A group of technical schools runs its own small teaching arms and repairs them in its own workshops. The arms need a new hand: a servo-driven rack gripper that picks up dice, pegs, pens and small blocks. Pupils often command it shut on something hard, and that must not break it. The workshops want to change the drive or any worn moving piece with nothing but small cross-head screwdrivers.

The wrist bracket lies under the gripper. It has a round-ended key for a pocket 12 × 3 mm and 2 mm deep. Two 2 mm thread-forming screws, 20 mm apart on the key's long axis, reach 5 mm into the gripper. The key lies across the direction in which the gripper points. The arm's controller has hobby-servo outputs with three pins at 2.54 mm pitch.

The maker is a small builder of teaching equipment. It has filament and resin printers, a laser cutter, a bench mill, a lathe, drilling jigs and hand assembly. It buys moulded, machined and sheet parts, fasteners and hobby electronics from the usual suppliers.

| Need | Target or limit |
|---|---|
| Volume | 200 a year |
| Load carried | 50 g |
| Steady grip at the pads | 5 N |
| Jaw travel, stop to stop | 15 mm |
| Object thickness | up to 12 mm |
| Jaw speed, unloaded | 60 mm/s |
| Jaw reach past the body | at least 12 mm |
| Size at any jaw position, without lead | 60 long × 60 wide × 25 mm high |
| Mass with lead | at most 25 g |
| Supply | 4.8 V, 1 A |
| Shut on a hard object at full drive | no damage |
| Surroundings | indoors, 10 to 35 °C, dusty |
| Repair | cross-head screwdrivers only |

# The design

**What the grip asks of the drive**

The 50 g load is the easy part. It weighs 0.5 N, and two pads pressing with 5 N at a friction of 0.2 hold 2 N. The hard case is a pupil closing the jaws on a steel block, because then the whole stall force of the drive goes through the jaws. I size the structure for that.

The 25 g limit rules out a standard-size servo, which weighs about 40 g. A 9 g hobby servo (SG90) gives 0.177 N m at stall on 4.8 V and turns at 600 deg/s unloaded. I plan on a third of stall, 0.06 N m, for steady holding.

Speed sets the smallest pinion: 60 mm/s at 10.5 rad/s needs a pitch radius of 5.7 mm. I take 15 teeth at 2.6 mm pitch, which gives 6.2 mm and 65 mm/s. Steady force at the rack is then 0.06 N m / 6.2 mm = 9.7 N, and at stall it is a little over 28 N.

**Getting it under 25 mm**

Standing shaft up, the servo measures over 32 mm from its back to the face of its horn. On its narrow edge with the rack beneath, it comes to about 31 mm over the case alone, and its ears stand higher still. So it lies on its broad side with the shaft pointing the way the jaws point, and the rack runs across underneath. The highest point is the pinion's rim, at 21.2 mm.

Two moving jaws would keep the grip centred, but they need a second rack above the pinion. With the same bar its back would stand at 26.4 mm, over the limit. A smaller pinion can't save it: the speed allows 0.48 mm less radius, which still leaves 25.4 mm. So one jaw moves and the other is part of the frame. The price is that the middle of the grip shifts by half of any change in opening, and the arm's software has to allow for it.

**Keeping a long jaw straight**

The middle of the pad lies 15.5 mm in front of the middle of the rack, so gripping tries to turn the rack in its channel. With the jaw closed, about 21 mm of rack is still guided, and this is the worst position. The walls push back with 15.5/21 of the grip at each end, and the pinion presses the rack down with tan 20° of its force, 3.5 N. The pad therefore gets (9.7 − 3.5μ) / (1 + 2μ × 15.5/21). That is 8 N greased (μ = 0.1) and 6 N dry (μ = 0.3). Put the other way, 5 N at the pad takes 0.050 N m dry, against the 0.06 I allow.

The rack has 0.15 mm of play a side, which lets it turn about 0.8° when closed. I toe the moving pad in by 1°, so that the grip turns it roughly parallel.

The load also tips the jaw down. The pinion could hold the rack down, but the teeth would then lose their backlash. A cover plate would be another piece, just where the pinion has to reach in. Instead, two dovetail lugs on the bar run in grooves under the channel's walls. They drop in through a gate when the jaw stands against its opening stop. The controller stays 1.2 mm short of that stop, so at least the first 1 mm of the lugs stays caught under the walls in use.

The moving jaw passes over the channel's 6 mm front wall on a neck 3.5 mm high. The bar is 5.2 mm wide and 4.9 mm deep under the tooth roots. At stall it bends with 28 × 15.5 = 434 N mm, and 434 / (4.9 × 5.2² / 6) = 20 MPa. The inner corner between neck and bar is worse, so a haunch with a 4.5 mm blend leads one into the other. I estimate up to 35 MPa there, against some 45 MPa for PLA along its layers. That needs a test. The 45 MPa is for one slow load, but pupils will stall it often, and the rotor, geared 261 to 1, adds its momentum as the jaws hit. Both have to be worked out before release, for the pinion's teeth too, and the weak sections thickened if they fail.

**Three prints**

At 200 a year I won't make moulds for three small pieces. All three are filament prints in PLA, which is stiff and stays well below its softening point, some 55 °C, in a classroom.

The rack prints teeth up, so neck, bar and jaw bend along the layers. Bar, lugs and jaw share one flat underside, and the running face comes straight off the bed. The frame prints on its underside. The grooves have 45° roofs and the fixed jaw tapers down to the bed, so neither needs support. The four screw pilots are drilled afterwards in a jig, 1.6 mm for 2 mm screws: two for the servo's ears, and two in the underside, 20 mm apart, with the pocket for the arm's key between them. The bracket fits: the pocket is 12 × 3 × 2 mm, and the pilots are 5.5 mm deep for 5 mm of screw.

The pinion's problem is the servo's spline: 21 teeth on 4.8 mm is a pitch of 0.7 mm, too fine for a 0.4 mm nozzle. So I use the moulded horn that comes with the servo, clip its arms to a radius of 4.2 mm and sink the stumps 1.3 mm into the pinion's front. A closed rim of 1.0 mm remains under the teeth. A stall load on the tip of one tooth gives 6 × 28 × 1.8 / (4.0 × 1.47²) = 35 MPa. A ring on the pinion's back stops 0.2 mm from the servo's collar, so the pinion can't slide off the stumps even if the glue lets go.

The pinion overhangs the servo's own plain bush. At stall the teeth load it with 28 / cos 20° = 30 N, 3.6 mm in front of the bush, and the shaft's next support is 8.5 mm behind it. From this load alone the bush carries 30 × 12.1 / 8.5 = 43 N, and about 15 N at steady grip. The force of the servo's own gears comes on top or takes some off, depending on the way it turns, so the bush's wear has to be tested. An outer bearing would need a removable cap, since the servo goes in from above with its pinion on.

**Putting it together and taking it apart**

The servo sits between two posts with 0.2 mm a side. Its case rests on a step that sets the depth of mesh, and its ears bear on the posts' rear faces. The order is:

1. Grease the channel, grooves and teeth. Drop the rack through the gate and slide it under the walls.
2. Glue the horn into the pinion, centre the servo, push the pinion on and fit the centre screw. This comes before the servo goes in, because the fixed jaw would block the pinion later.
3. Set the jaw to mid-stroke and lower the servo until the teeth mesh. The jaw's stops then use 141° of the servo's 180°.
4. Drive the two ear screws from behind.

Repair runs backwards: two screws free the servo, then the rack lifts out at the gate. Pinion and horn are replaced as one. The servo's three-core lead leaves at its back on the fixed jaw's side and plugs into the controller with a three-way 2.54 mm socket. The frame has no clip for it, so the arm has to tie it.

**Against the brief**

| Target | Verdict |
|---|---|
| 200 a year | met: 600 small prints and one drilling jig |
| 50 g carried | met: 5 N of grip holds four times its weight at μ = 0.2 |
| 5 N steady | met by calculation, 6 N dry and 8 N greased with the jaw closed; servo heating to be tested |
| 15 mm travel | met: 15.3 mm stop to stop, of which 14.1 is used |
| 12 mm objects | met: 14.1 mm usable opening |
| 60 mm/s | not shown: 65 mm/s is the bare servo's speed, and about 2 N of drag in the slide would bring it down to 60; to be measured, with a 16-tooth pinion if it falls short |
| 12 mm reach | met: 13.9 mm |
| 60 × 60 × 25 mm | met: 49.4 × 49.8 × 21.2 mm, widest when closed, as the rack then stands 10.6 mm out of the frame |
| 25 g | met by estimate: about 18 g, of which the servo and lead are 10.6; about 20 g if printed solid |
| 4.8 V, 1 A | met at work, with about 0.5 A; stall takes about 1 A and leaves no reserve, to be tested |
| Shut on a hard object | missed for a long stall, which can overheat the servo unless the controller cuts it short; a short stall is to be tested once fatigue and the blow of closing are worked out, as there is little to spare at the rack's inner corner and the pinion's teeth. Before release the servo's lead must get a current cut-off that trips by itself in a stall, with its delay set by a heating test; the model doesn't have this cut-off yet |
| 10 to 35 °C, dust | to be tested: PLA's strength at stall in 35 °C, and the open rack in dust |
| Screwdrivers only | met; how often the PLA pilots take the ear screws is to be tested |

Some weak spots stay open. A knock of about twice the stall torque can strip the servo's plastic gears, and by my sums the rack's inner corner or a pinion tooth may break before that. The guide's plays let the pad float by an estimated 1.3 mm up and down in all. There is no brake, so with the power off only gear friction holds the object. I have yet to ask the schools whether such knocks, this float and a dropped object matter; if so, it takes metal gears with a stronger rack and pinion, a closer guide, or a brake. The controller should not dwell in stall; it should grip by asking for half a millimetre past contact.

design.py (build123d, millimetres) builds the pieces and their assembly, and ends with product, the parts list, where each made piece names the folder of its shop programs. Its other words: bodies: what moves as one, the first standing still; joins: how the copies of a body hold; joints: a tree, each at 0 in the pose drawn; stops: copies that meet at the end of a range; couples: gears, screws, belts and cables; cables: drawn only; order: each copy with the way it comes from, and how far; show: about six seconds of the product at work; stands: false if it is held, hung or bolted down; mounted: what a wall, door or bench holds; part_of: the larger machine; yearly: how many are made in a year; spec: the ratings, loads, sizes and flows of such a product; drives: what moves each axis; tools: tool points with their payload.

FILE: design.py
"""Micro servo rack gripper: a printed frame, rack and pinion on a bought SG90 servo.

x runs along the servo's shaft toward the jaw tips, y along the rack toward the fixed jaw, z up.
The servo's ears meet the posts at x = 0, the middle of its case lies at y = 0.
"""

import math

from build123d import *


# ---- Servo, outside. Its own z is the output axis, z = 0 the ears' front face, +x the lead's end
CASE_LENGTH = 22.8
CASE_WIDTH = 12.2
CASE_CORNER = 1.0
CASE_FRONT = 4.3
CASE_BACK = -19.2
COVER_SEAM = -13.4
SEAM_CHAMFER = 0.15
OUTPUT_FROM_END = 5.9
CASE_MID = OUTPUT_FROM_END - CASE_LENGTH / 2
EAR_SPAN = 32.3
EAR_WIDTH = 11.8
EAR_THICK = 2.5
EAR_PITCH = 27.8  # SG90 mounting holes
EAR_HOLE = 2.2
EAR_SLOT = 1.1
EAR_CORNER = 0.8
COLLAR_D = 11.6
COLLAR_TOP = 7.8
PIN_BOSS_D = 5.4
MARK_D, MARK_DEPTH, MARK_X, MARK_PITCH = 2.6, 0.1, -13.6, 6  # ejector marks on the gear case
EAR_MARK_D, EAR_MARK_PITCH = 2.0, 7.4  # and on the ears
CORNER_RECESS = (2.9, 2.4, 0.9)  # along, across, deep: room for the case screws' heads
SPLINE_D = 4.8  # SG90 output spline, 21 teeth
SPLINE_ROOT_D = 4.4
SPLINE_TEETH = 21
SPLINE_TOP = 11.3  # 13.8 over the ears' back face

# ---- Servo, inside
CASE_WALL = 0.7
COLLAR_WALL = 0.6
COLLAR_ROOF = 7.0
COVER_FLOOR = -17.9
DECK = -EAR_THICK
DECK_THICK = 0.9
CASE_SCREW_D = 1.0
CASE_SCREW_LENGTH = 20
CASE_SCREW_HEAD = (1.8, 0.7)  # across, high
CASE_SCREW_HOLE = 1.2
CASE_SCREW_INSET = 1.3
CASE_BOSS_D = 2.2
SERVO_STAGES = [(0.2, 9, 47), (0.25, 10, 38), (0.3, 8, 32), (0.4, 7, 23)]  # module, pinion, wheel: 261 to 1
SERVO_SHIFT = 0.45
SERVO_BACKLASH = 0.05
PIN_X = -SERVO_STAGES[3][0] * sum(SERVO_STAGES[3][1:]) / 2
MOTOR_X = PIN_X - SERVO_STAGES[0][0] * sum(SERVO_STAGES[0][1:]) / 2
GEAR_LEVELS = [(-2.4, -1.3, 0.9), (-1.0, 0.4, 3.1), (1.0, 2.8, 6.9)]  # back, wheel's front, pinion's front
OUTPUT_WHEEL = (3.2, 6.6)  # back, front
SERVO_TURN = 180
LIMIT_R, LIMIT_D, LIMIT_TOP = 3.8, 1.2, 7.3  # a peg on the output wheel runs in a groove under the collar's roof
PIN_D = 1.2
PIN_ENDS = (-5.6, 7.5)
RIB_X = (-7.6, -5.0)  # between motor and potentiometer
GEAR_BOSS_D = 1.9  # carries the second gear
SPINDLE_D, SPINDLE_FLAT = 1.4, 0.3
BUSH_PLAY = 0.06
END_PLAY = 0.1
MOTOR_D, MOTOR_FLATS, MOTOR_LENGTH = 10, 8, 12
MOTOR_SHAFT_D = 1.0
MOTOR_NOSE_D = 4
MOTOR_CAP, MOTOR_CAN = 2.0, 0.6  # thickness of its two ends
ARMATURE_D, ARMATURE_LENGTH, AIR_GAP = 6.2, 6, 0.2
MOTOR_PINION_WIDTH = 1.6
POT_SIZE, POT_THICK, POT_CORNER = 8.6, 3.6, 1.6  # 5 kilohm
WIPER_D, WIPER_THICK = 6.6, 2.0
POT_LEG, POT_LEG_X, POT_LEG_PITCH = (0.3, 0.8), -3.5, 2.5
BOARD_FRONT = DECK - DECK_THICK - MOTOR_LENGTH
BOARD_LENGTH, BOARD_WIDTH, BOARD_THICK = 18.6, 7.2, 0.8
CHIP, REGULATOR, CAPACITOR = (4.9, 3.9), (2.9, 1.5), (1.6, 0.8)  # SOIC-8, SOT-23, 0603
CORE_D = 1.3  # one core of the flat lead
PLUG_PITCH = 2.54  # three-way servo socket for 0.64 square pins
PLUG_LENGTH = 14

# ---- Horn: the servo's double-arm horn with both arms clipped
HORN_FACE = 13.2
HORN_HUB_D = 7.0
HORN_BACK = 8.7
HORN_ARM_THICK = 1.5
HORN_ARM_WIDTH = 4.4
HORN_STUMP_R = 4.2  # clipped short, so that their pocket leaves a closed rim under the pinion's teeth
HORN_RECESS_D = 4.8
HORN_RECESS_DEPTH = 1.3
HORN_SCREW_HOLE = 2.0

# ---- Screws, thread-forming, pan head with cross recess
SCREW_D = 2.0
EAR_SCREW_LENGTH = 8
HORN_SCREW_D = 1.7
HORN_SCREW_LENGTH = 5
HORN_PILOT_D = 1.3
PILOT_D = 1.6
PILOT_DEPTH = 6.5

# ---- Rack and pinion
PRESSURE_ANGLE = 20
TOOTH_PITCH = 2.6
MODULE = TOOTH_PITCH / math.pi
PINION_TEETH = 15
PINION_SHIFT = 0.3
PINION_TIP_D = 14.2
PINION_ROOT_D = 10.6
PINION_BACK = 9.0
PINION_WIDTH = 4.0
THRUST_D, THRUST_PLAY = 9.2, 0.2  # a ring on the pinion's back, which stops on the servo's collar
PINION_ANGLE = -54  # of the horn's arms; it puts a gap of the pinion over a tooth of the rack
BACKLASH = 0.2
TIP_ROUND = 0.25
ROOT_ROUND = 0.3
GLUE_GAP = 0.1
RACK_TEETH = 10
RACK_DEDENDUM = 1.15 * MODULE  # the pinion's teeth are stubs
RACK_OVERRUN = 0.9  # past the last tooth's middle
RACK_ROOT_ROUND = 0.4
FOOT_BEVEL = (1.6, 2.2)  # along the bar, high: under the moving jaw's back
NOTCH_ROUND = 0.8
HAUNCH_TOP = 9.6  # between the moving jaw and the first tooth
HAUNCH_FOOT = (1.7, 1.1)  # from the jaw, over the roots: it half fills the first gap, which the pinion never reaches
HAUNCH_ROUND = 1.0
HAUNCH_END = 21
NECK_REACH, NECK_ROUND = 1.9, 4.5  # the haunch over the wall, and its blend into the bar

# ---- Frame
AXIS_Y = -CASE_MID
AXIS_Z = 14.1
BASE_HEIGHT = 6.8
BASE_FRONT = 16.3
BASE_NEAR = -23.0
BASE_CORNER = 3.5
BASE_BEVEL = (1.2, 1.6)  # in, high: all round the underside
HEEL_LENGTH = 5.6  # the base's back sweeps under at the near end
HEEL_RADIUS = 20
HEEL_WIDTH = 5.0
POST_WIDTH = 4.6  # leaves the servo's case 0.2 a side
BASE_FAR = (EAR_PITCH + POST_WIDTH) / 2
POST_DEPTH = 8.6
POST_TOP = 19.8
POST_CHAMFER = 3.0
SEAT_DEPTH = 7.0  # step under the gear case, sets the depth of mesh
SEAT_ROUND = 1.0
WALL_HEIGHT = 6.0  # the channel's front wall
WALL_ROUND = 1.4
CHANNEL_FRONT = 14.1
CHANNEL_FLOOR = 1.8  # level with the moving jaw's underside, so that the rack prints flat
STOP_THICK = 2.0
STOP_TOP = 10.0
LEAD_IN = 0.3
EDGE_ROUND = 0.35

# ---- Guide: two dovetail lugs on the bar run in grooves under the channel's walls and hold the jaw level
SLIDE_PLAY = 0.15  # each side of the rack
LIP_PLAY = 0.3  # upward, over the lugs' 45 degree flanks, with room for their layer steps
NOTCH_PLAY = 0.3  # the moving jaw before and over the front wall
LUG_REACH = (1.2, 0.8)  # behind and before the bar
LUG_TOE = 0.8  # height at the tip
LUG_LENGTH = 3.0
GATE_Y = -9.8  # where the lugs drop through the walls, with the jaw against its opening stop
GATE_PLAY = 0.2  # round the lugs
GATE_RAMP = 1.0  # leads the lugs under the walls

# ---- Mount: the arm's wrist bracket lies on the underside, with a key and two 2 mm thread-forming screws
MOUNT_X = 4.4
MOUNT_PITCH = 20
MOUNT_DEPTH = 5.5
MOUNT_KEY = (12, 3, 2)  # long, wide, deep

# ---- Jaws: one outline for both, its depths measured back from the pad's crests
JAW_HEIGHT = 8.0
JAW_TIP = 30.2
FIXED_PAD_Y = 2.9
OPENING = 10.0
JAW_BACK = (8.6, 7.5, 5.5)  # at the root, half way and at the tip
JAW_RELIEF = (3.6, 2.8)  # at the root and behind the pad
JAW_CLEAR = (0.4, 1.6)  # in, high: the moving jaw's rear face leans away from the near post
RIBS = 6  # on the pad, and as many behind it
RIB_PITCH = 1.1
RIB_HEIGHT = 0.25
TOE_IN = 1.0  # degrees, the moving pad only: the grip takes up the rack's play and spring, and turns it parallel
JAW_BLEND = 1.4  # between the fixed jaw and the front wall
KEEL_INSET = 1.5  # the fixed jaw tapers down to the underside, so that it prints without support

# ---- Worked out
RACK_BACK = POST_DEPTH + SLIDE_PLAY
RACK_FRONT = CHANNEL_FRONT - SLIDE_PLAY
JAW_TOP = CHANNEL_FLOOR + JAW_HEIGHT
PAD_ROOT = JAW_TIP - RIBS * RIB_PITCH
RACK_FIRST_TOOTH = AXIS_Y - RACK_TEETH // 2 * TOOTH_PITCH
RACK_END = RACK_FIRST_TOOTH + (RACK_TEETH - 1) * TOOTH_PITCH + RACK_OVERRUN
NOTCH_FRONT = BASE_FRONT + NOTCH_PLAY
NOTCH_TOP = WALL_HEIGHT + NOTCH_PLAY
PITCH_R = MODULE * PINION_TEETH / 2
RACK_LINE = AXIS_Z - PITCH_R - PINION_SHIFT * MODULE
MOVING_PAD_Y = FIXED_PAD_Y - OPENING
TRAVEL_OPEN = MOVING_PAD_Y - JAW_BACK[0] - (BASE_NEAR + STOP_THICK)
MM_PER_DEGREE = TOOTH_PITCH * PINION_TEETH / 360
CLOSED, OPEN = OPENING / MM_PER_DEGREE, -TRAVEL_OPEN / MM_PER_DEGREE
MID_STROKE = (OPEN + CLOSED) / 2
CASE_CORNERS = [(CASE_MID + i * (CASE_LENGTH / 2 - CASE_SCREW_INSET), j * (CASE_WIDTH / 2 - CASE_SCREW_INSET)) for i, j in ((1, -1), (-1, 1), (1, 1), (-1, -1))]
CASE_SCREW_SEAT = CASE_BACK + CORNER_RECESS[2]
ON_BASE = (Align.CENTER, Align.CENTER, Align.MIN)


# ---------------------------------------------------------------- shared shapes

def polar(radius, angle):
    return radius * math.cos(angle), radius * math.sin(angle)


def gear_outline(module, teeth, shift, thinning, tip_r, root_r=None, rounded=False, turn=0.0):
    """A spur gear with its first tooth on +x, turned on by so many pitches. Rounded teeth keep their width down to a filleted root."""
    alpha = math.radians(PRESSURE_ANGLE)
    pitch_r = module * teeth / 2
    base_r, root_r = pitch_r * math.cos(alpha), root_r or pitch_r - (1.25 - shift) * module
    thickness = module * (math.pi / 2 + 2 * shift * math.tan(alpha)) - thinning

    def half_angle(radius):
        roll = math.acos(min(base_r / radius, 1))
        return thickness / (2 * pitch_r) + math.tan(alpha) - alpha - math.tan(roll) + roll

    start_r = max(base_r, root_r)
    flank = (start_r, (start_r + tip_r) / 2, tip_r)
    foot_x, foot_y = polar(root_r - module / 2, half_angle(start_r))
    if rounded:
        foot_y = start_r * math.sin(half_angle(start_r))
    with BuildSketch() as tooth:
        with BuildLine():
            for side in (-1, 1):
                ThreePointArc(*[polar(r, side * half_angle(r)) for r in flank])
                Line((foot_x, side * foot_y), polar(start_r, side * half_angle(start_r)))
            Line((foot_x, -foot_y), (foot_x, foot_y))
            Line(*[polar(tip_r, side * half_angle(tip_r)) for side in (-1, 1)])
        make_face()
        if rounded:
            fillet(tooth.vertices().group_by(Axis.X)[-1], TIP_ROUND)
    with BuildSketch() as outline:
        Circle(root_r)
        with PolarLocations(0, teeth, start_angle=turn * 360 / teeth):
            add(tooth.sketch)
        if rounded:
            fillet([v for v in outline.vertices() if math.isclose(math.hypot(v.X, v.Y), root_r, abs_tol=1e-4)], ROOT_ROUND)
    return outline.sketch


def spline_outline(play=0.0, turn=0.0):
    """The servo's 21-tooth output spline."""
    radii = (SPLINE_D / 2 + play, SPLINE_ROOT_D / 2 + play)
    with BuildSketch() as outline:
        Polygon(*[polar(radii[k % 2], math.radians(turn) + k * math.pi / SPLINE_TEETH) for k in range(2 * SPLINE_TEETH)], align=None)
    return outline.sketch


def horn_outline(play=0.0):
    """The horn's hub with the stumps of its two arms, which key it in the pinion."""
    with BuildSketch() as outline:
        Circle(HORN_STUMP_R + play)
        Rectangle(3 * HORN_STUMP_R, HORN_ARM_WIDTH + 2 * play, mode=Mode.INTERSECT)
        Circle(HORN_HUB_D / 2 + play)
    return outline.sketch


def spindle_outline(play=0.0):
    """The flatted end of the output's spindle, which turns the potentiometer's wiper."""
    with BuildSketch() as outline:
        Circle(SPINDLE_D / 2 + play)
        split(bisect_by=Plane.YZ.offset(SPINDLE_D / 2 - SPINDLE_FLAT + play), keep=Keep.BOTTOM)
    return outline.sketch


def lug_outline(side_play=0.0, top_play=0.0):
    """The dovetail across the bar, standing on the channel's floor; with play, the groove that it runs in."""
    rear, front = RACK_BACK - LUG_REACH[0] - side_play, RACK_FRONT + LUG_REACH[1] + side_play
    toe_z, rise = CHANNEL_FLOOR + LUG_TOE + top_play - side_play, sum(LUG_REACH)
    with BuildSketch() as outline:
        Polygon((rear, CHANNEL_FLOOR), (front, CHANNEL_FLOOR), (front, toe_z), (front - rise, toe_z + rise), (rear + rise, toe_z + rise), (rear, toe_z), align=None)
    return outline.sketch


def base_outline(inset=0.0):
    """The frame's base from above, with its two front corners rounded."""
    with BuildSketch() as outline:
        with Locations((inset, BASE_NEAR + inset)):
            Rectangle(BASE_FRONT - 2 * inset, BASE_FAR - BASE_NEAR - 2 * inset, align=Align.MIN)
        fillet(outline.vertices().group_by(Axis.X)[-1], BASE_CORNER)
    return outline.sketch


def relief(x):
    """The depth of a jaw's inner face behind its pad."""
    return JAW_RELIEF[1] + (JAW_RELIEF[0] - JAW_RELIEF[1]) * (PAD_ROOT - x) / (PAD_ROOT - RACK_BACK)


def keel_outline(inset=0.0):
    """The fixed jaw from below, without its ribs, and its blend into the channel's front wall."""
    tip_x, pad_x, wall_x = JAW_TIP - inset, PAD_ROOT + inset, BASE_FRONT - inset
    face = [(tip_x, RIB_HEIGHT), (pad_x, RIB_HEIGHT), (pad_x, relief(pad_x)), (wall_x, relief(wall_x)), (wall_x, -inset), (RACK_BACK, -inset)]
    face = [(x, FIXED_PAD_Y + depth + inset) for x, depth in face]
    with BuildSketch() as outline:
        with BuildLine():
            back = ThreePointArc(*[(x, FIXED_PAD_Y + depth - inset) for x, depth in zip((RACK_BACK, (RACK_BACK + tip_x) / 2, tip_x), JAW_BACK)])
            Polyline(back @ 1, *face, back @ 0)
        make_face()
        fillet(outline.vertices().sort_by_distance(back @ 1)[0], 2 * EDGE_ROUND)
        fillet(outline.vertices().sort_by_distance(face[3])[0], JAW_BLEND + inset)
    return outline.sketch


def jaw_body(pad_y, side, toe_in=0.0):
    """A jaw with its curved back, ribbed relief and ribbed pad. side is the way from the pad to the back."""

    def at(x, depth):
        return x, pad_y + side * depth

    def pad(x):
        return RIB_HEIGHT + math.tan(math.radians(toe_in)) * (JAW_TIP - RIB_PITCH / 2 - x)

    with BuildSketch(Plane.XY.offset(CHANNEL_FLOOR)) as outline:
        with BuildLine():
            ThreePointArc(*[at(x, depth) for x, depth in zip((RACK_BACK, (RACK_BACK + JAW_TIP) / 2, JAW_TIP), JAW_BACK)])
            Line(at(JAW_TIP, JAW_BACK[2]), at(JAW_TIP, pad(JAW_TIP)))
            Line(at(PAD_ROOT, pad(PAD_ROOT)), at(PAD_ROOT, relief(PAD_ROOT)))
            for k in range(RIBS):
                for face, way in ((pad, 1), (relief, -1)):
                    a, b, c = (PAD_ROOT + way * (k + part) * RIB_PITCH for part in (0, 0.5, 1))
                    ThreePointArc(at(a, face(a)), at(b, face(b) - RIB_HEIGHT), at(c, face(c)))
            Polyline(at(c, relief(c)), at(RACK_BACK, JAW_RELIEF[0]), at(RACK_BACK, JAW_BACK[0]))
        make_face()
        fillet([outline.vertices().sort_by_distance(corner)[0] for corner in (at(RACK_BACK, JAW_BACK[0]), at(JAW_TIP, JAW_BACK[2]))], 2 * EDGE_ROUND)
    with BuildPart() as jaw:
        extrude(outline.sketch, amount=JAW_HEIGHT, dir=(0, 0, 1))
        fillet(jaw.edges().group_by(Axis.Z)[-1].sort_by(SortBy.LENGTH)[-1], EDGE_ROUND)
    return jaw.part


def post_body():
    """A servo post about y = 0; its rounded edges lead the servo in."""
    with BuildPart() as post:
        with BuildSketch(Plane.XZ) as side:
            with Locations((0, BASE_HEIGHT)):
                Rectangle(POST_DEPTH, POST_TOP - BASE_HEIGHT, align=Align.MIN)
            chamfer(side.vertices().group_by(Axis.Y)[-1].sort_by(Axis.X)[-1], POST_CHAMFER)
        extrude(amount=POST_WIDTH / 2, both=True)
        fillet([e for e in post.edges().filter_by(Plane.XZ) if e.center().X > EDGE_ROUND and e.center().Z > BASE_HEIGHT + EDGE_ROUND], EDGE_ROUND)
    return post.part


def case_outline(inset=0.0):
    """The servo's case along its shaft; with an inset, the room between its walls and corner bosses."""
    with BuildSketch() as outline:
        with Locations((CASE_MID, 0)):
            RectangleRounded(CASE_LENGTH - 2 * inset, CASE_WIDTH - 2 * inset, CASE_CORNER - inset)
        if inset:
            with Locations(*CASE_CORNERS):
                Circle(CASE_BOSS_D / 2, mode=Mode.SUBTRACT)
    return outline.sketch


def motor_outline(play=0.0):
    with BuildSketch() as outline:
        Circle(MOTOR_D / 2 + play)
        Rectangle(MOTOR_FLATS + 2 * play, 2 * MOTOR_D, mode=Mode.INTERSECT)
    return outline.sketch


def servo_pinion_outline(stage):
    module, teeth, _ = SERVO_STAGES[stage]
    return gear_outline(module, teeth, SERVO_SHIFT, SERVO_BACKLASH / 2, module * (teeth / 2 + SERVO_SHIFT + 0.75))


def servo_wheel_outline(stage):
    module, _, teeth = SERVO_STAGES[stage]
    return gear_outline(module, teeth, -SERVO_SHIFT, SERVO_BACKLASH / 2, module * (teeth / 2 - SERVO_SHIFT + 1), turn=0 if teeth % 2 else 0.5)


# ---------------------------------------------------------------- printed pieces

def make_frame():
    """Base with the rack's channel and its end stop, two servo posts, the fixed jaw and the mount for the arm."""
    jaw, post = jaw_body(FIXED_PAD_Y, 1), post_body()
    sole, plan, keel, jaw_plan = base_outline(BASE_BEVEL[0]), base_outline(), keel_outline(KEEL_INSET), keel_outline()
    groove, mouth = lug_outline(GATE_PLAY, LIP_PLAY), lug_outline(GATE_PLAY, LIP_PLAY + GATE_RAMP)
    stop_y = BASE_NEAR + STOP_THICK
    gate_length = LUG_LENGTH + 2 * GATE_PLAY
    with BuildPart() as frame:
        # base, bevelled under
        for z, outline in ((0, sole), (BASE_BEVEL[1], plan)):
            with BuildSketch(Plane.XY.offset(z)):
                add(outline)
        loft(ruled=True)
        with BuildSketch(Plane.XY.offset(BASE_BEVEL[1])):
            add(plan)
        extrude(amount=WALL_HEIGHT - BASE_BEVEL[1])
        fillet(frame.edges().group_by(Axis.Z)[-1].sort_by(Axis.X)[-1], WALL_ROUND)
        # deck behind the channel
        with Locations((0, BASE_NEAR, CHANNEL_FLOOR)):
            Box(POST_DEPTH, BASE_FAR - BASE_NEAR, BASE_HEIGHT - CHANNEL_FLOOR, align=Align.MIN)
        fillet(frame.edges().group_by(Axis.Z)[-1].sort_by(Axis.Y)[0], EDGE_ROUND)
        # heel
        with BuildSketch(Plane.XZ.offset(-BASE_NEAR)):
            with BuildLine():
                RadiusArc((HEEL_LENGTH, 0), (0, BASE_HEIGHT), HEEL_RADIUS)
                Polyline((0, BASE_HEIGHT), (0, 0), (HEEL_LENGTH, 0))
            make_face()
        extrude(amount=-HEEL_WIDTH, mode=Mode.SUBTRACT)
        # fixed jaw on the channel's front wall, with its keel and its blend
        add(jaw)
        for z, outline in ((0, keel), (CHANNEL_FLOOR, jaw_plan)):
            with BuildSketch(Plane.XY.offset(z)):
                add(outline)
        loft(ruled=True)
        with BuildSketch(Plane.XY.offset(CHANNEL_FLOOR)):
            add(jaw_plan)
            split(bisect_by=Plane.YZ.offset(BASE_FRONT + JAW_BLEND), keep=Keep.BOTTOM)
        extrude(amount=WALL_HEIGHT - WALL_ROUND - CHANNEL_FLOOR, dir=(0, 0, 1))
        # channel, open at the far end
        with BuildSketch(Plane.XZ.offset(-stop_y)):
            Polygon((POST_DEPTH, CHANNEL_FLOOR), (CHANNEL_FRONT, CHANNEL_FLOOR), (CHANNEL_FRONT, WALL_HEIGHT - LEAD_IN), (CHANNEL_FRONT + LEAD_IN, WALL_HEIGHT),
                    (CHANNEL_FRONT + LEAD_IN, STOP_TOP), (POST_DEPTH, STOP_TOP), align=None)
        extrude(amount=BASE_NEAR - BASE_FAR, mode=Mode.SUBTRACT)
        # opening stop
        with BuildSketch(Plane.XY.offset(CHANNEL_FLOOR)) as stop:
            with Locations((POST_DEPTH, BASE_NEAR)):
                Rectangle(CHANNEL_FRONT - POST_DEPTH, STOP_THICK, align=Align.MIN)
            fillet(stop.vertices().group_by(Axis.Y)[0].sort_by(Axis.X)[-1], 2 * EDGE_ROUND)
        extrude(amount=STOP_TOP - CHANNEL_FLOOR)
        fillet(frame.edges().group_by(Axis.Z)[-1], EDGE_ROUND)
        # grooves for the lugs, their gate, and the ramp from the one to the other
        with BuildSketch(Plane.XZ.offset(-GATE_Y)):
            add(groove)
        extrude(amount=-(TRAVEL_OPEN + OPENING + gate_length / 2 + GATE_PLAY), mode=Mode.SUBTRACT)
        for past, outline in ((0, mouth), (GATE_RAMP, groove)):
            with BuildSketch(Plane.XZ.offset(-GATE_Y - gate_length / 2 - past)):
                add(outline)
        loft(ruled=True, mode=Mode.SUBTRACT)
        with Locations((RACK_BACK - LUG_REACH[0] - GATE_PLAY, GATE_Y, CHANNEL_FLOOR)):
            Box(RACK_FRONT - RACK_BACK + sum(LUG_REACH) + 2 * GATE_PLAY, gate_length, BASE_HEIGHT, align=(Align.MIN, Align.CENTER, Align.MIN), mode=Mode.SUBTRACT)
        # posts
        with Locations(*[(0, side * EAR_PITCH / 2, 0) for side in (-1, 1)]):
            add(post)
        # servo seat
        with BuildSketch(Plane.XZ) as seat:
            with Locations((0, BASE_HEIGHT)):
                Rectangle(SEAT_DEPTH, AXIS_Z - CASE_WIDTH / 2 - BASE_HEIGHT, align=Align.MIN)
            fillet(seat.vertices().group_by(Axis.Y)[-1].sort_by(Axis.X)[-1], SEAT_ROUND)
        extrude(amount=(EAR_PITCH - POST_WIDTH) / 2, both=True)
        # pilots for the ear screws
        with Locations(Plane.YZ.rotated((0, 0, 180))):
            with Locations(*[(side * EAR_PITCH / 2, AXIS_Z) for side in (-1, 1)]):
                CounterSinkHole(PILOT_D / 2, PILOT_D / 2 + LEAD_IN, PILOT_DEPTH, 90)
        # mount: a pocket for the bracket's key, between the pilots for its screws
        with BuildSketch():
            with Locations((MOUNT_X, 0)):
                SlotOverall(*MOUNT_KEY[:2], rotation=90)
        extrude(amount=MOUNT_KEY[2], mode=Mode.SUBTRACT)
        chamfer(frame.faces().sort_by(Axis.Z)[0].inner_wires()[0].edges(), LEAD_IN)
        with Locations(Plane.XY.rotated((180, 0, 0))):
            with Locations(*[(MOUNT_X, side * MOUNT_PITCH / 2) for side in (-1, 1)]):
                CounterSinkHole(PILOT_D / 2, PILOT_D / 2 + LEAD_IN, MOUNT_DEPTH, 90)
    return frame.part


def make_rack():
    """The toothed bar with its lugs and, on its near end, the moving jaw, which straddles the channel's front wall."""
    jaw, lugs = jaw_body(MOVING_PAD_Y, -1, TOE_IN), lug_outline()
    root_z, tip_z = RACK_LINE - RACK_DEDENDUM, RACK_LINE + MODULE
    back_y, start_y, inner_y = (MOVING_PAD_Y - depth for depth in (JAW_BACK[0], JAW_BACK[2], JAW_RELIEF[0]))
    root_width = (TOOTH_PITCH - BACKLASH) / 2 + 2 * (RACK_LINE - root_z) * math.tan(math.radians(PRESSURE_ANGLE))
    foot, corner = (inner_y + HAUNCH_FOOT[0], root_z + HAUNCH_FOOT[1]), (RACK_FRONT, inner_y + NECK_REACH)
    with BuildPart() as rack:
        # bar, teeth and haunch
        with BuildSketch(Plane.YZ.offset(RACK_BACK)) as bar:
            with Locations((start_y, CHANNEL_FLOOR)):
                Rectangle(RACK_END - start_y, root_z - CHANNEL_FLOOR, align=Align.MIN)
            with Locations(*[(RACK_FIRST_TOOTH + k * TOOTH_PITCH, root_z) for k in range(RACK_TEETH)]):
                Trapezoid(root_width, tip_z - root_z, 90 - PRESSURE_ANGLE, align=(Align.CENTER, Align.MIN))
            fillet(bar.vertices().group_by(Axis.Y)[-1], TIP_ROUND)
            fillet(bar.vertices().group_by(Axis.Y)[1].filter_by_position(Axis.X, RACK_FIRST_TOOTH, RACK_END - RACK_OVERRUN), RACK_ROOT_ROUND)
            Polygon((inner_y, root_z), (RACK_FIRST_TOOTH, root_z), (RACK_FIRST_TOOTH, foot[1]), foot, (inner_y, HAUNCH_TOP), align=None)
            fillet(bar.vertices().sort_by_distance(foot)[0], HAUNCH_ROUND)
        extrude(amount=HAUNCH_END - RACK_BACK)
        # the haunch runs out over the wall in a wide blend; it leads the grip's moment from the neck into the bar
        with BuildSketch() as plan:
            Polygon((RACK_BACK, start_y), (HAUNCH_END, start_y), (HAUNCH_END, inner_y), corner, (RACK_FRONT, RACK_END), (RACK_BACK, RACK_END), align=None)
            fillet(plan.vertices().sort_by_distance(corner)[0], NECK_ROUND)
        extrude(amount=JAW_TOP, mode=Mode.INTERSECT)
        add(jaw)
        # room for the channel's front wall, and behind the jaw for the near post
        with BuildSketch(Plane.XZ) as room:
            with Locations((RACK_FRONT, 0)):
                Rectangle(NOTCH_FRONT - RACK_FRONT, NOTCH_TOP, align=Align.MIN)
            fillet(room.vertices().group_by(Axis.Y)[-1].sort_by(Axis.X)[0], NOTCH_ROUND)
            fillet(room.vertices().group_by(Axis.Y)[-1].sort_by(Axis.X)[-1], WALL_ROUND)
            Polygon((RACK_BACK, JAW_TOP - JAW_CLEAR[1]), (RACK_BACK + JAW_CLEAR[0], JAW_TOP), (RACK_BACK, JAW_TOP), align=None)
        extrude(amount=-BASE_NEAR, both=True, mode=Mode.SUBTRACT)
        # bevel under the jaw's back
        with BuildSketch(Plane.YZ.offset(RACK_BACK)):
            Polygon((back_y, CHANNEL_FLOOR), (back_y + FOOT_BEVEL[0], CHANNEL_FLOOR), (back_y, CHANNEL_FLOOR + FOOT_BEVEL[1]), align=None)
        extrude(amount=RACK_FRONT - RACK_BACK + NOTCH_PLAY, mode=Mode.SUBTRACT)
        # lugs
        with BuildSketch(Plane.XZ.offset(-GATE_Y - TRAVEL_OPEN)):
            add(lugs)
        extrude(amount=LUG_LENGTH / 2, both=True)
        # lead-in round the running face
        chamfer(rack.faces().group_by(Axis.Z)[0].sort_by(Axis.X)[0].edges(), LEAD_IN)
    return rack.part


def make_pinion():
    """Spur pinion along z, with a bore for the horn's hub, a pocket for its stumps, and a thrust ring behind."""
    teeth = gear_outline(MODULE, PINION_TEETH, PINION_SHIFT, BACKLASH / 2, PINION_TIP_D / 2, PINION_ROOT_D / 2, rounded=True)
    pocket = horn_outline(GLUE_GAP)
    pocket_floor = HORN_FACE - HORN_ARM_THICK - PINION_BACK
    bore_r = HORN_HUB_D / 2 + GLUE_GAP
    with BuildPart() as pinion:
        extrude(teeth, amount=PINION_WIDTH)
        with BuildSketch():
            Circle(THRUST_D / 2)
        extrude(amount=COLLAR_TOP + THRUST_PLAY - PINION_BACK)
        with Locations((0, 0, PINION_WIDTH)):
            CounterSinkHole(bore_r, bore_r + LEAD_IN, counter_sink_angle=90)
        with BuildSketch(Plane.XY.offset(pocket_floor)):
            add(pocket)
        extrude(amount=PINION_WIDTH, mode=Mode.SUBTRACT)
    return pinion.part


# ---------------------------------------------------------------- the bought servo

def make_servo_top_case():
    """Gear case with both ears, the output's collar and bush, and the seat of the gear pin."""
    outside, inside = case_outline(), case_outline(CASE_WALL)
    with BuildPart() as top:
        with BuildSketch(Plane.XY.offset(DECK)):
            add(outside)
        extrude(amount=CASE_FRONT - DECK)
        fillet(top.edges().group_by(Axis.Z)[-1], LEAD_IN)
        chamfer(top.edges().group_by(Axis.Z)[0], SEAM_CHAMFER)
        # ears
        with BuildSketch():
            with Locations((CASE_MID, 0)):
                RectangleRounded(EAR_SPAN, EAR_WIDTH, EAR_CORNER)
                with GridLocations(EAR_PITCH, 0, 2, 1):
                    Circle(EAR_HOLE / 2, mode=Mode.SUBTRACT)
                with GridLocations(EAR_SPAN, 0, 2, 1):
                    Rectangle(EAR_SPAN - EAR_PITCH, EAR_SLOT, mode=Mode.SUBTRACT)
        extrude(amount=-EAR_THICK)
        # collar and pin boss
        with BuildSketch(Plane.XY.offset(CASE_FRONT)):
            Circle(COLLAR_D / 2)
            with Locations((PIN_X, 0)):
                Circle(PIN_BOSS_D / 2)
        extrude(amount=COLLAR_TOP - CASE_FRONT)
        fillet(top.edges().group_by(Axis.Z)[-1], LEAD_IN)
        with Locations((MARK_X, 0, CASE_FRONT)):
            with GridLocations(0, MARK_PITCH, 1, 2):
                Hole(MARK_D / 2, MARK_DEPTH)
        with Locations((CASE_MID, 0, 0)):
            with GridLocations(EAR_PITCH, EAR_MARK_PITCH, 2, 2):
                Hole(EAR_MARK_D / 2, MARK_DEPTH)
        # room for the gears
        with BuildSketch(Plane.XY.offset(DECK)):
            add(inside)
        extrude(amount=CASE_FRONT - CASE_WALL - DECK, mode=Mode.SUBTRACT)
        with BuildSketch():
            Circle(COLLAR_D / 2 - COLLAR_WALL)
            with Locations((PIN_X, 0)):
                Circle(PIN_BOSS_D / 2 - COLLAR_WALL)
        extrude(amount=COLLAR_ROOF, mode=Mode.SUBTRACT)
        # groove that limits the output's turn
        with BuildSketch(Plane.XY.offset(COLLAR_ROOF)):
            with BuildLine(mode=Mode.PRIVATE) as sweep:
                CenterArc((0, 0), LIMIT_R, -SERVO_TURN / 2, SERVO_TURN)
            SlotArc(sweep.edge(), LIMIT_D + 2 * END_PLAY)
        extrude(amount=LIMIT_TOP + END_PLAY - COLLAR_ROOF, mode=Mode.SUBTRACT)
        # bush, pin seat and screw holes
        Cylinder((SPLINE_D + BUSH_PLAY) / 2, COLLAR_TOP, align=ON_BASE, mode=Mode.SUBTRACT)
        with Locations((PIN_X, 0)):
            Cylinder(PIN_D / 2, PIN_ENDS[1], align=ON_BASE, mode=Mode.SUBTRACT)
        with Locations(*[(x, y, DECK) for x, y in CASE_CORNERS]):
            Cylinder(CASE_SCREW_D / 2, CASE_FRONT - CASE_WALL - DECK, align=ON_BASE, mode=Mode.SUBTRACT)
    return top.part


def make_servo_middle_case():
    """Holds motor and potentiometer under the gear deck."""
    outside, inside = case_outline(), case_outline(CASE_WALL)
    with BuildPart() as middle:
        with BuildSketch(Plane.XY.offset(COVER_SEAM)):
            add(outside)
        extrude(amount=DECK - COVER_SEAM)
        chamfer(middle.edges().filter_by(Axis.Z, reverse=True), SEAM_CHAMFER)
        with BuildSketch(Plane.XY.offset(COVER_SEAM)):
            add(inside)
        extrude(amount=DECK - DECK_THICK - COVER_SEAM, mode=Mode.SUBTRACT)
        # rib between motor and potentiometer, which takes the gear pin
        with Locations((sum(RIB_X) / 2, 0, DECK - DECK_THICK - POT_THICK)):
            Box(RIB_X[1] - RIB_X[0], CASE_WIDTH - CASE_WALL, POT_THICK, align=ON_BASE)
        # boss that carries the second gear
        with Locations((0, 0, DECK)):
            Cylinder(GEAR_BOSS_D / 2, GEAR_LEVELS[1][0] - END_PLAY - DECK, align=ON_BASE)
        Cylinder((SPINDLE_D + BUSH_PLAY) / 2, -2 * COVER_SEAM, mode=Mode.SUBTRACT)
        with Locations((PIN_X, 0, DECK)):
            Hole(PIN_D / 2, DECK - PIN_ENDS[0])
        with Locations((MOTOR_X, 0, DECK)):
            Hole(MOTOR_NOSE_D / 2, DECK_THICK)
        with Locations(*[(x, y, DECK) for x, y in CASE_CORNERS]):
            Hole(CASE_SCREW_HOLE / 2)
    return middle.part


def make_servo_rear_cover():
    """Closes over the board; the lead leaves by a notch in its rim."""
    outside, inside = case_outline(), case_outline(CASE_WALL)
    with BuildPart() as cover:
        with BuildSketch(Plane.XY.offset(CASE_BACK)):
            add(outside)
        extrude(amount=COVER_SEAM - CASE_BACK)
        chamfer(cover.edges().group_by(Axis.Z)[-1], SEAM_CHAMFER)
        fillet(cover.edges().group_by(Axis.Z)[0], LEAD_IN)
        with BuildSketch(Plane.XY.offset(CASE_BACK)):
            with Locations((CASE_MID, 0)):
                with GridLocations(CASE_LENGTH, CASE_WIDTH, 2, 2):
                    RectangleRounded(2 * CORNER_RECESS[0], 2 * CORNER_RECESS[1], EAR_CORNER)
        extrude(amount=CORNER_RECESS[2], mode=Mode.SUBTRACT)
        with BuildSketch(Plane.XY.offset(COVER_SEAM)):
            add(inside)
        extrude(amount=COVER_FLOOR - COVER_SEAM, mode=Mode.SUBTRACT)
        with Locations(*[(x, y, COVER_SEAM) for x, y in CASE_CORNERS]):
            Hole(CASE_SCREW_HOLE / 2)
        # the lead's way out
        with Locations((OUTPUT_FROM_END, 0, BOARD_FRONT - 0.1)):
            Box(3 * CASE_WALL, 3 * CORE_D + 0.3, COVER_SEAM - CASE_BACK, align=ON_BASE, mode=Mode.SUBTRACT)
    return cover.part


def make_servo_case_screw():
    with BuildPart() as screw:
        Cylinder(CASE_SCREW_HEAD[0] / 2, CASE_SCREW_HEAD[1], align=ON_BASE)
        fillet(screw.edges().group_by(Axis.Z)[-1], LEAD_IN)
        with Locations((0, 0, CASE_SCREW_HEAD[1])):
            for turn in (0, 90):
                Box(1.1, 0.25, 0.8, rotation=(0, 0, turn), mode=Mode.SUBTRACT)
        with BuildSketch():
            Circle(CASE_SCREW_D / 2)
        extrude(amount=-CASE_SCREW_LENGTH)
    return screw.part


def make_servo_motor():
    """Flat-sided can; z = 0 is its front face."""
    can = motor_outline()  # one solid with its two magnets, bushes and brush cap
    with BuildPart() as motor:
        extrude(can, amount=-MOTOR_LENGTH)
        fillet(motor.edges().group_by(Axis.Z)[-1], EDGE_ROUND)
        Cylinder(MOTOR_NOSE_D / 2, DECK_THICK - END_PLAY, align=ON_BASE)
        with Locations((0, 0, MOTOR_CAP - MOTOR_LENGTH)):
            Cylinder(ARMATURE_D / 2 + AIR_GAP, MOTOR_LENGTH - MOTOR_CAP - MOTOR_CAN, align=ON_BASE, mode=Mode.SUBTRACT)
        with Locations((0, 0, MOTOR_CAN - END_PLAY - MOTOR_LENGTH)):
            Cylinder((MOTOR_SHAFT_D + BUSH_PLAY) / 2, 2 * MOTOR_LENGTH, align=ON_BASE, mode=Mode.SUBTRACT)
    return motor.part


def make_servo_rotor():
    """Three-pole armature with shaft and pinion; z = 0 is the motor's front face."""
    teeth = servo_pinion_outline(0)  # one solid with the shaft, windings and commutator
    with BuildPart() as rotor:
        with Locations((0, 0, MOTOR_CAN - MOTOR_LENGTH)):
            Cylinder(MOTOR_SHAFT_D / 2, MOTOR_LENGTH + MOTOR_PINION_WIDTH, align=ON_BASE)
        with Locations((0, 0, MOTOR_CAP + END_PLAY - MOTOR_LENGTH)):
            Cylinder(MOTOR_SHAFT_D, MOTOR_LENGTH - MOTOR_CAP - MOTOR_CAN - 2 * END_PLAY, align=ON_BASE)
        with BuildSketch(Plane.XY.offset(-MOTOR_CAP)):
            Circle(ARMATURE_D / 2)
            with PolarLocations(ARMATURE_D / 2, 3):
                Rectangle(ARMATURE_D / 2, ARMATURE_D / 8, mode=Mode.SUBTRACT)
        extrude(amount=-ARMATURE_LENGTH)
        with BuildSketch(Plane.XY.offset(DECK_THICK)):
            add(teeth)
        extrude(amount=MOTOR_PINION_WIDTH)
    return rotor.part


def make_servo_gear(number):
    """Compound gear 1, 2 or 3: the wheel of one stage and the pinion of the next."""
    wheel, pinion = servo_wheel_outline(number - 1), servo_pinion_outline(number)
    back, step, front = GEAR_LEVELS[number - 1]
    with BuildPart() as gear:
        extrude(wheel, amount=step - back)
        extrude(pinion, amount=front - back)
        Cylinder(((SPINDLE_D if number == 2 else PIN_D) + BUSH_PLAY) / 2, front - back, align=ON_BASE, mode=Mode.SUBTRACT)
    return gear.part


def make_servo_gear_pin():
    with BuildPart() as pin:
        Cylinder(PIN_D / 2, PIN_ENDS[1] - PIN_ENDS[0], align=ON_BASE)
        chamfer(pin.edges().filter_by(GeomType.CIRCLE), SEAM_CHAMFER)
    return pin.part


def make_servo_output():
    """Output gear with its journal, its spline, its limit peg, and the moulded spindle that turns the potentiometer."""
    wheel, spline, tip = servo_wheel_outline(3), spline_outline(turn=PINION_ANGLE), spindle_outline()
    back, front = OUTPUT_WHEEL
    with BuildPart() as output:
        with BuildSketch(Plane.XY.offset(back)):
            add(wheel)
        extrude(amount=front - back)
        with Locations((0, 0, front)):
            Cylinder(LIMIT_R - LIMIT_D / 2 - 2 * END_PLAY, COLLAR_ROOF - END_PLAY - front, align=ON_BASE)
            Cylinder(SPLINE_D / 2, COLLAR_TOP + 0.2 - front, align=ON_BASE)
            with PolarLocations(LIMIT_R, 1, start_angle=-MID_STROKE):
                Cylinder(LIMIT_D / 2, LIMIT_TOP - front, align=ON_BASE)
        with BuildSketch(Plane.XY.offset(SPLINE_TOP)):
            add(spline)
        extrude(amount=front - SPLINE_TOP)
        with BuildSketch(Plane.XY.offset(back)):
            Circle(SPINDLE_D / 2)
        extrude(amount=DECK - back)
        with BuildSketch(Plane.XY.offset(DECK)):
            add(tip)
        extrude(amount=-DECK_THICK - POT_THICK)
        with Locations((0, 0, SPLINE_TOP)):
            Hole(HORN_PILOT_D / 2, HORN_SCREW_LENGTH + 0.5)
    return output.part


def make_servo_potentiometer():
    """Its track lies on the floor of the wiper's well, and its three legs reach back to the board; z = 0 lies against the deck."""
    with BuildPart() as pot:
        with BuildSketch() as body:
            Rectangle(POT_SIZE, POT_SIZE)
            chamfer(body.vertices(), POT_CORNER)
            Circle((SPINDLE_D + BUSH_PLAY) / 2, mode=Mode.SUBTRACT)
        extrude(amount=-POT_THICK)
        Hole(WIPER_D / 2 + END_PLAY, WIPER_THICK + END_PLAY)
        with BuildSketch(Plane.XY.offset(-POT_THICK)):
            with Locations((POT_LEG_X, 0)):
                with GridLocations(0, POT_LEG_PITCH, 1, 3):
                    Rectangle(*POT_LEG)
        extrude(amount=POT_THICK - MOTOR_LENGTH)
    return pot.part


def make_servo_wiper():
    """The potentiometer's rotor, on the spindle's flat; z = 0 lies on the track."""
    hole = spindle_outline(play=0.01)
    with BuildPart() as wiper:  # one solid with its contact spring
        Cylinder(WIPER_D / 2, WIPER_THICK, align=ON_BASE)
        extrude(hole, amount=WIPER_THICK, mode=Mode.SUBTRACT)
    return wiper.part


def make_servo_board():
    """Control chip with its H-bridge, a regulator and passive parts on the back; z = 0 is the solder side."""
    with BuildPart() as board:  # one solid, without tracks or solder
        with BuildSketch() as laminate:
            with Locations((CASE_MID, 0)):
                Rectangle(BOARD_LENGTH, BOARD_WIDTH)
            chamfer(laminate.vertices().group_by(Axis.X)[0], 1.5)
        extrude(amount=-BOARD_THICK)
        with BuildSketch(Plane.XY.offset(-BOARD_THICK)):
            Rectangle(*CHIP)
        extrude(amount=-1.4)
        with BuildSketch(Plane.XY.offset(-BOARD_THICK)):
            with GridLocations(1.27, 4.8, 4, 2):
                Rectangle(0.4, 1.2)
            with Locations((PIN_X - 0.5, 0)):
                Rectangle(*REGULATOR)
                with GridLocations(0, 4.6, 1, 2):
                    Rectangle(*CAPACITOR)
            with Locations((MOTOR_X, 0)):
                with GridLocations(0, 5.4, 1, 2):
                    SlotOverall(2.2, 1.2)
        extrude(amount=-0.8)
    return board.part


def make_servo_plug():
    """Three-way socket along x, the lead at x = 0; two bevelled edges key it."""
    with BuildPart() as plug:  # the housing without its three crimped contacts
        with BuildSketch(Plane.YZ) as housing:
            Rectangle(3 * PLUG_PITCH + 0.2, PLUG_PITCH)
            chamfer(housing.vertices().group_by(Axis.Y)[-1], 0.5)
        extrude(amount=PLUG_LENGTH)
        for x, size, depth in ((0, CORE_D + 0.3, 4), (PLUG_LENGTH, 0.9, -7)):
            with BuildSketch(Plane.YZ.offset(x)):
                with GridLocations(PLUG_PITCH, 0, 3, 1):
                    Rectangle(size, size)
            extrude(amount=depth, mode=Mode.SUBTRACT)
    return plug.part


def make_horn():
    """Along z from the back of its hub, the stumps along x."""
    arms, socket = horn_outline(), spline_outline(play=0.01)
    height = HORN_FACE - HORN_BACK
    with BuildPart() as horn:
        Cylinder(HORN_HUB_D / 2, height - HORN_ARM_THICK, align=ON_BASE)
        chamfer(horn.edges().group_by(Axis.Z)[0], LEAD_IN)
        with BuildSketch(Plane.XY.offset(height)):
            add(arms)
        extrude(amount=-HORN_ARM_THICK)
        extrude(socket, amount=SPLINE_TOP - HORN_BACK, mode=Mode.SUBTRACT)
        with Locations((0, 0, height)):
            CounterBoreHole(HORN_SCREW_HOLE / 2, HORN_RECESS_D / 2, HORN_RECESS_DEPTH)
    return horn.part


def make_tapping_screw(d, length):
    """Pan head with a cross recess; the head bears on z = 0, the shank points to -z."""
    head_r, head_height, point = 0.95 * d, 0.8 * d, 0.8 * d
    with BuildPart() as screw:
        with BuildSketch(Plane.XZ) as section:
            Polygon((0, -length), (0.1 * d, -length), (d / 2, point - length), (d / 2, 0), (head_r, 0), (head_r, head_height), (0, head_height), align=None)
            fillet(section.vertices().group_by(Axis.Y)[-1].sort_by(Axis.X)[-1], 0.35 * d)
        revolve(axis=Axis.Z)
        for plane in (Plane.XZ, Plane.YZ):
            with BuildSketch(plane):
                Polygon((-0.55 * d, head_height), (-0.2 * d, 0.2 * d), (0.2 * d, 0.2 * d), (0.55 * d, head_height), align=None)
            extrude(amount=d / 8, both=True, mode=Mode.SUBTRACT)
    return screw.part


# ---------------------------------------------------------------- places

def on_servo(x=0.0, y=0.0, z=0.0, turn=0.0):
    """A place given in the servo's own axes."""
    return Plane((0, AXIS_Y, AXIS_Z), x_dir=(0, 1, 0), z_dir=(1, 0, 0)).location * Location((x, y, z), (0, 0, turn))


FROM_BEHIND = Location((0, 0, 0), (180, 0, 0))
PLUG_AT = (-58, -42, PLUG_PITCH / 2)
LEAD_X = BOARD_FRONT + CORE_D / 2
# The lead, about 150 long: a point on its middle core, its heading, its lean from upright, the pitch of its cores
LEAD_WAY = [
    ((LEAD_X, 8.5, AXIS_Z), 90, 0, CORE_D),
    ((LEAD_X, 11.2, AXIS_Z), 90, 0, CORE_D),
    ((LEAD_X - 4.2, 15.4, AXIS_Z), 180, 0, CORE_D),
    ((-33, 15.6, AXIS_Z), 178, 15, CORE_D),
    ((-51, 16.4, 13.8), 182, 15, CORE_D),
    ((-80, 11.8, 12.8), 200, 10, CORE_D),
    ((-89, -8, 8), 280, 40, CORE_D),
    ((PLUG_AT[0] - 12, PLUG_AT[1] + 3, 2), 335, 80, CORE_D),
    (PLUG_AT, 360, 90, PLUG_PITCH),
]


def core(place):
    """The way of the lead's upper (1), middle (0) or lower (-1) core."""
    way = []
    for point, heading, lean, pitch in LEAD_WAY:
        along = Vector(*polar(1, math.radians(heading)))
        across = Vector(0, 0, 1).rotate(Axis((0, 0, 0), along), lean)
        way.append(["frame", list(Vector(point) + across * place * pitch), list(along)])
    return way

if __name__ == "__main__":
    case_screw, ear_screw = make_servo_case_screw(), make_tapping_screw(SCREW_D, EAR_SCREW_LENGTH)
    assembly = Compound(children=[
        Location() * make_frame(),  # Frame-1
        Location() * make_rack(),  # Rack-1
        on_servo(z=PINION_BACK, turn=PINION_ANGLE) * make_pinion(),  # Pinion-1
        on_servo(z=HORN_BACK, turn=PINION_ANGLE) * make_horn(),  # Horn-1
        on_servo(z=HORN_FACE - HORN_RECESS_DEPTH, turn=20) * make_tapping_screw(HORN_SCREW_D, HORN_SCREW_LENGTH),  # Horn screw-1
        *[on_servo(CASE_MID + side * EAR_PITCH / 2, 0, -EAR_THICK) * FROM_BEHIND * ear_screw for side in (-1, 1)],  # Ear screw
        on_servo() * make_servo_top_case(),  # Servo top case-1
        on_servo() * make_servo_middle_case(),  # Servo middle case-1
        on_servo() * make_servo_rear_cover(),  # Servo rear cover-1
        *[on_servo(x, y, CASE_SCREW_SEAT) * FROM_BEHIND * case_screw for x, y in CASE_CORNERS[:2]],  # Servo case screw
        on_servo(MOTOR_X, 0, DECK - DECK_THICK) * make_servo_motor(),  # Servo motor-1
        on_servo(MOTOR_X, 0, DECK - DECK_THICK) * make_servo_rotor(),  # Servo rotor-1
        on_servo(PIN_X, 0, PIN_ENDS[0]) * make_servo_gear_pin(),  # Servo gear pin-1
        on_servo(PIN_X, 0, GEAR_LEVELS[0][0]) * make_servo_gear(1),  # Servo first gear-1
        on_servo(0, 0, GEAR_LEVELS[1][0]) * make_servo_gear(2),  # Servo second gear-1
        on_servo(PIN_X, 0, GEAR_LEVELS[2][0]) * make_servo_gear(3),  # Servo third gear-1
        on_servo() * make_servo_output(),  # Servo output-1
        on_servo(z=DECK - DECK_THICK) * make_servo_potentiometer(),  # Servo potentiometer-1
        on_servo(z=DECK - DECK_THICK - END_PLAY - WIPER_THICK) * make_servo_wiper(),  # Servo wiper-1
        on_servo(z=BOARD_FRONT) * make_servo_board(),  # Servo board-1
        Location(PLUG_AT) * make_servo_plug(),  # Servo plug-1
    ])

SERVO = "hobby servo SG90 9 g, plastic gears, 4.8 V, 0.177 N m"
SERVO_CASE = {"bought": SERVO, "material": "PC", "finish": "#0038e0 clear"}
SERVO_GEAR = {"bought": SERVO, "material": "acetal (POM)", "finish": "white plastic"}
SERVO_STEEL = {"bought": SERVO, "material": "steel", "finish": "nickel"}
SERVO_COPIES = [f"Servo {name}-1" for name in ("top case", "middle case", "rear cover", "case screw", "motor", "rotor", "gear pin", "first gear", "second gear", "third gear", "potentiometer", "wiper", "board", "plug")] + ["Servo case screw-2", "Servo output-1"]
WORKING_OPEN = OPEN + (GATE_PLAY + GATE_RAMP) / MM_PER_DEGREE
STALL_TORQUE = 0.177  # N m at 4.8 V
STALL_FORCE = int(1000 * STALL_TORQUE / PITCH_R)  # N at the rack, before friction
PAD = [(PAD_ROOT + JAW_TIP) / 2, FIXED_PAD_Y, JAW_TOP - JAW_HEIGHT / 2]

product = {
    "name": "Micro servo rack gripper",
    "yearly": 200,
    "pieces": {
        "Frame": {"folder": "frame", "material": "PLA", "finish": "white plastic"},
        "Rack": {"folder": "rack", "material": "PLA", "finish": "white plastic"},
        "Pinion": {"folder": "pinion", "material": "PLA", "finish": "white plastic"},
        # The horn comes whole with the servo, and its arms are clipped by hand before it is glued in; it is listed as clipped
        "Horn": {"bought": "double-arm horn for a 4.8 mm 21-tooth spline, arms clipped", "material": "PA6", "finish": "#dedad4 plastic", "grams": 0.15},
        "Horn screw": {"bought": f"TAPPING {HORN_SCREW_D:g}x{HORN_SCREW_LENGTH}", "material": "steel", "finish": "nickel"},
        "Ear screw": {"bought": f"TAPPING {SCREW_D:g}x{EAR_SCREW_LENGTH}", "material": "steel", "finish": "nickel"},
        # Its plastic gears are the drive's weak link: a knock of twice the stall torque can strip them.
        "Servo top case": {**SERVO_CASE, "grams": 1.2, "threads": [{"male": False, "d": CASE_SCREW_D, "pitch": 0.25, "from": [x, y, DECK], "to": [x, y, CASE_FRONT - CASE_WALL]} for x, y in CASE_CORNERS[:2]]},
        "Servo middle case": {**SERVO_CASE, "grams": 1.0},
        "Servo rear cover": {**SERVO_CASE, "grams": 0.6},
        "Servo case screw": {**SERVO_STEEL, "grams": 0.13, "threads": [{"male": True, "d": CASE_SCREW_D, "pitch": 0.25, "from": [0, 0, 6 - CASE_SCREW_LENGTH], "to": [0, 0, -CASE_SCREW_LENGTH]}]},
        "Servo motor": {**SERVO_STEEL, "grams": 2.9},
        "Servo rotor": {**SERVO_STEEL, "finish": "brass", "grams": 1.3},
        "Servo gear pin": {**SERVO_STEEL, "grams": 0.12},
        "Servo first gear": {**SERVO_GEAR, "grams": 0.11},
        "Servo second gear": {**SERVO_GEAR, "grams": 0.15},
        "Servo third gear": {**SERVO_GEAR, "grams": 0.2},
        "Servo output": {**SERVO_GEAR, "grams": 0.42},
        "Servo potentiometer": {"bought": SERVO, "material": "PA6-GF30", "finish": "#c8763c plastic", "grams": 0.25},
        "Servo wiper": {**SERVO_GEAR, "finish": "black plastic", "grams": 0.1},
        "Servo board": {"bought": SERVO, "material": "FR4", "finish": "green plastic", "grams": 0.39},
        # The socket comes crimped on the servo's lead; its grams are those of socket and lead together
        "Servo plug": {"bought": "three-way servo socket, 2.54 mm pitch, 3 A, with the servo's lead", "material": "PA6", "finish": "black plastic", "grams": 1.6},
    },
    "bodies": {
        "frame": ["Frame-1"],
        "pinion": ["Servo output-1", "Servo wiper-1", "Horn-1", "Pinion-1", "Horn screw-1"],
        "jaw": ["Rack-1"],
        "third gear": ["Servo third gear-1"],
        "second gear": ["Servo second gear-1"],
        "first gear": ["Servo first gear-1"],
        "rotor": ["Servo rotor-1"],
    },
    # The stumps carry the torque, and the pinion is shut in between them and the servo's collar.
    "joins": [["Horn-1", "Pinion-1", "glue"]],  # primer and cyanoacrylate fill the play round the stumps
    "joints": [
        # The jaw's stops leave the servo 141 of its 180 degrees; the pinion goes on with the servo's centre at mid-stroke.
        {"name": "servo", "type": "hinge", "on": "frame", "moves": "pinion", "at": [COLLAR_TOP, AXIS_Y, AXIS_Z], "axis": [1, 0, 0], "range": [OPEN, CLOSED]},
        {"name": "jaw", "type": "slide", "on": "frame", "moves": "jaw", "at": [(RACK_BACK + RACK_FRONT) / 2, 0, CHANNEL_FLOOR], "axis": [0, 1, 0], "range": [-TRAVEL_OPEN, OPENING]},
        *[{"name": name, "type": "hinge", "on": "frame", "moves": name, "at": [x, AXIS_Y + y, AXIS_Z], "axis": [1, 0, 0]} for name, x, y in (
            ("third gear", GEAR_LEVELS[2][1], PIN_X), ("second gear", GEAR_LEVELS[1][1], 0), ("first gear", GEAR_LEVELS[0][1], PIN_X), ("rotor", DECK - DECK_THICK, MOTOR_X))],
    ],
    "stops": [
        {"joint": "jaw", "at": OPENING, "between": ["Rack-1", "Frame-1"]},
        {"joint": "jaw", "at": -TRAVEL_OPEN, "between": ["Rack-1", "Frame-1"]},
    ],
    "couples": [
        {"follows": "jaw", "drive": "servo", "ratio": MM_PER_DEGREE, "between": ["Rack-1", "Pinion-1"]},
        {"follows": "third gear", "drive": "servo", "ratio": -SERVO_STAGES[3][2] / SERVO_STAGES[3][1], "between": ["Servo third gear-1", "Servo output-1"]},
        {"follows": "second gear", "drive": "third gear", "ratio": -SERVO_STAGES[2][2] / SERVO_STAGES[2][1], "between": ["Servo second gear-1", "Servo third gear-1"]},
        {"follows": "first gear", "drive": "second gear", "ratio": -SERVO_STAGES[1][2] / SERVO_STAGES[1][1], "between": ["Servo first gear-1", "Servo second gear-1"]},
        {"follows": "rotor", "drive": "first gear", "ratio": -SERVO_STAGES[0][2] / SERVO_STAGES[0][1], "between": ["Servo rotor-1", "Servo first gear-1"]},
    ],
    # The controller stops where the lugs are still under the walls, short of the gate and the opening stop.
    # It grips by asking for half a millimetre more than contact. Rated is a third of stall.
    "drives": [{"joint": "servo", "by": ["Servo top case-1", "Servo output-1"], "rated": 0.06, "peak": STALL_TORQUE, "speed": 600, "brake": False}],
    "tools": [{"on": "Rack-1", "at": [PAD[0], MOVING_PAD_Y, PAD[2]], "payload_kg": 0.05}],  # an estimate
    # One rail: 4.8 to 6 V from the host arm, 0.5 A at work and 1 A at stall, on red (plus) and brown (ground).
    # Orange brings pulses of 0.5 to 2.4 ms every 20 ms to the servo's board. The board's H-bridge feeds the motor,
    # and its chip reads the potentiometer; both are soldered straight to it.
    # There is no brake, other sensor or stop button: the host fuses the rail, and stops the gripper by cutting it.
    # One flat lead, drawn as its three cores
    "cables": [{"d": CORE_D, "finish": finish, "through": core(place)} for place, finish in ((1, "#7a3b2a plastic"), (0, "#d81408 plastic"), (-1, "#f56a0c plastic"))],
    "order": [
        {"put": ["Frame-1"]},
        # Channel, grooves and rack teeth get a film of silicone grease with PTFE; dry, the slide takes up to half the grip.
        # The rack drops in against the opening stop, its lugs through the gate, and slides on under the walls.
        {"put": ["Rack-1"], "path": [[0, -TRAVEL_OPEN, 0], [0, 0, 20]]},
        {"group": "wheel", "steps": [
            {"put": ["Pinion-1"]},
            {"put": ["Horn-1"], "from": [1, 0, 0], "travel": 8},
        ]},
        {"group": "drive", "steps": [
            {"put": SERVO_COPIES},
            {"put": ["@wheel"], "from": [1, 0, 0], "travel": 8},
            {"put": ["Horn screw-1"], "from": [1, 0, 0], "travel": 10},
        ]},
        {"put": ["@drive"], "from": [0, 0, 1], "travel": 20},
        {"put": ["Ear screw-1", "Ear screw-2"], "from": [-1, 0, 0], "travel": 26},
    ],
    "show": [
        {"move": {"servo": WORKING_OPEN}, "seconds": 0.8},
        {"move": {"servo": CLOSED}, "seconds": 1.6},
        {"move": {"servo": WORKING_OPEN}, "seconds": 1.4},
        {"move": {"servo": CLOSED}, "seconds": 1.2},
        {"move": {"servo": 0}, "seconds": 1.0},
    ],
    "stands": False,
    "part_of": "hobby robot arm",
    "mounted": ["Frame-1"],  # by the key pocket and the two pilots in its underside; bracket and screws are the arm's
    "spec": {
        "grams": 18,  # an estimate: the servo with its lead is 10.6 of them
        "volts": 4.8,
        "work": [{"drive": "servo", "by": "motor", "out": "jaw", "travel": 15, "newtons": 5, "rated": 60}],
        "loads": [
            {"on": "Rack-1", "newtons": STALL_FORCE, "way": [0, -1, 0], "at": [PAD[0], MOVING_PAD_Y, PAD[2]]},
            {"on": "Frame-1", "newtons": STALL_FORCE, "way": [0, 1, 0], "at": PAD},
            {"on": "Frame-1", "newtons": STALL_FORCE, "way": [0, -1, 0], "at": [(RACK_BACK + RACK_FRONT) / 2, BASE_NEAR + STOP_THICK, PAD[2]]},  # the opening stop
        ],
    },
}
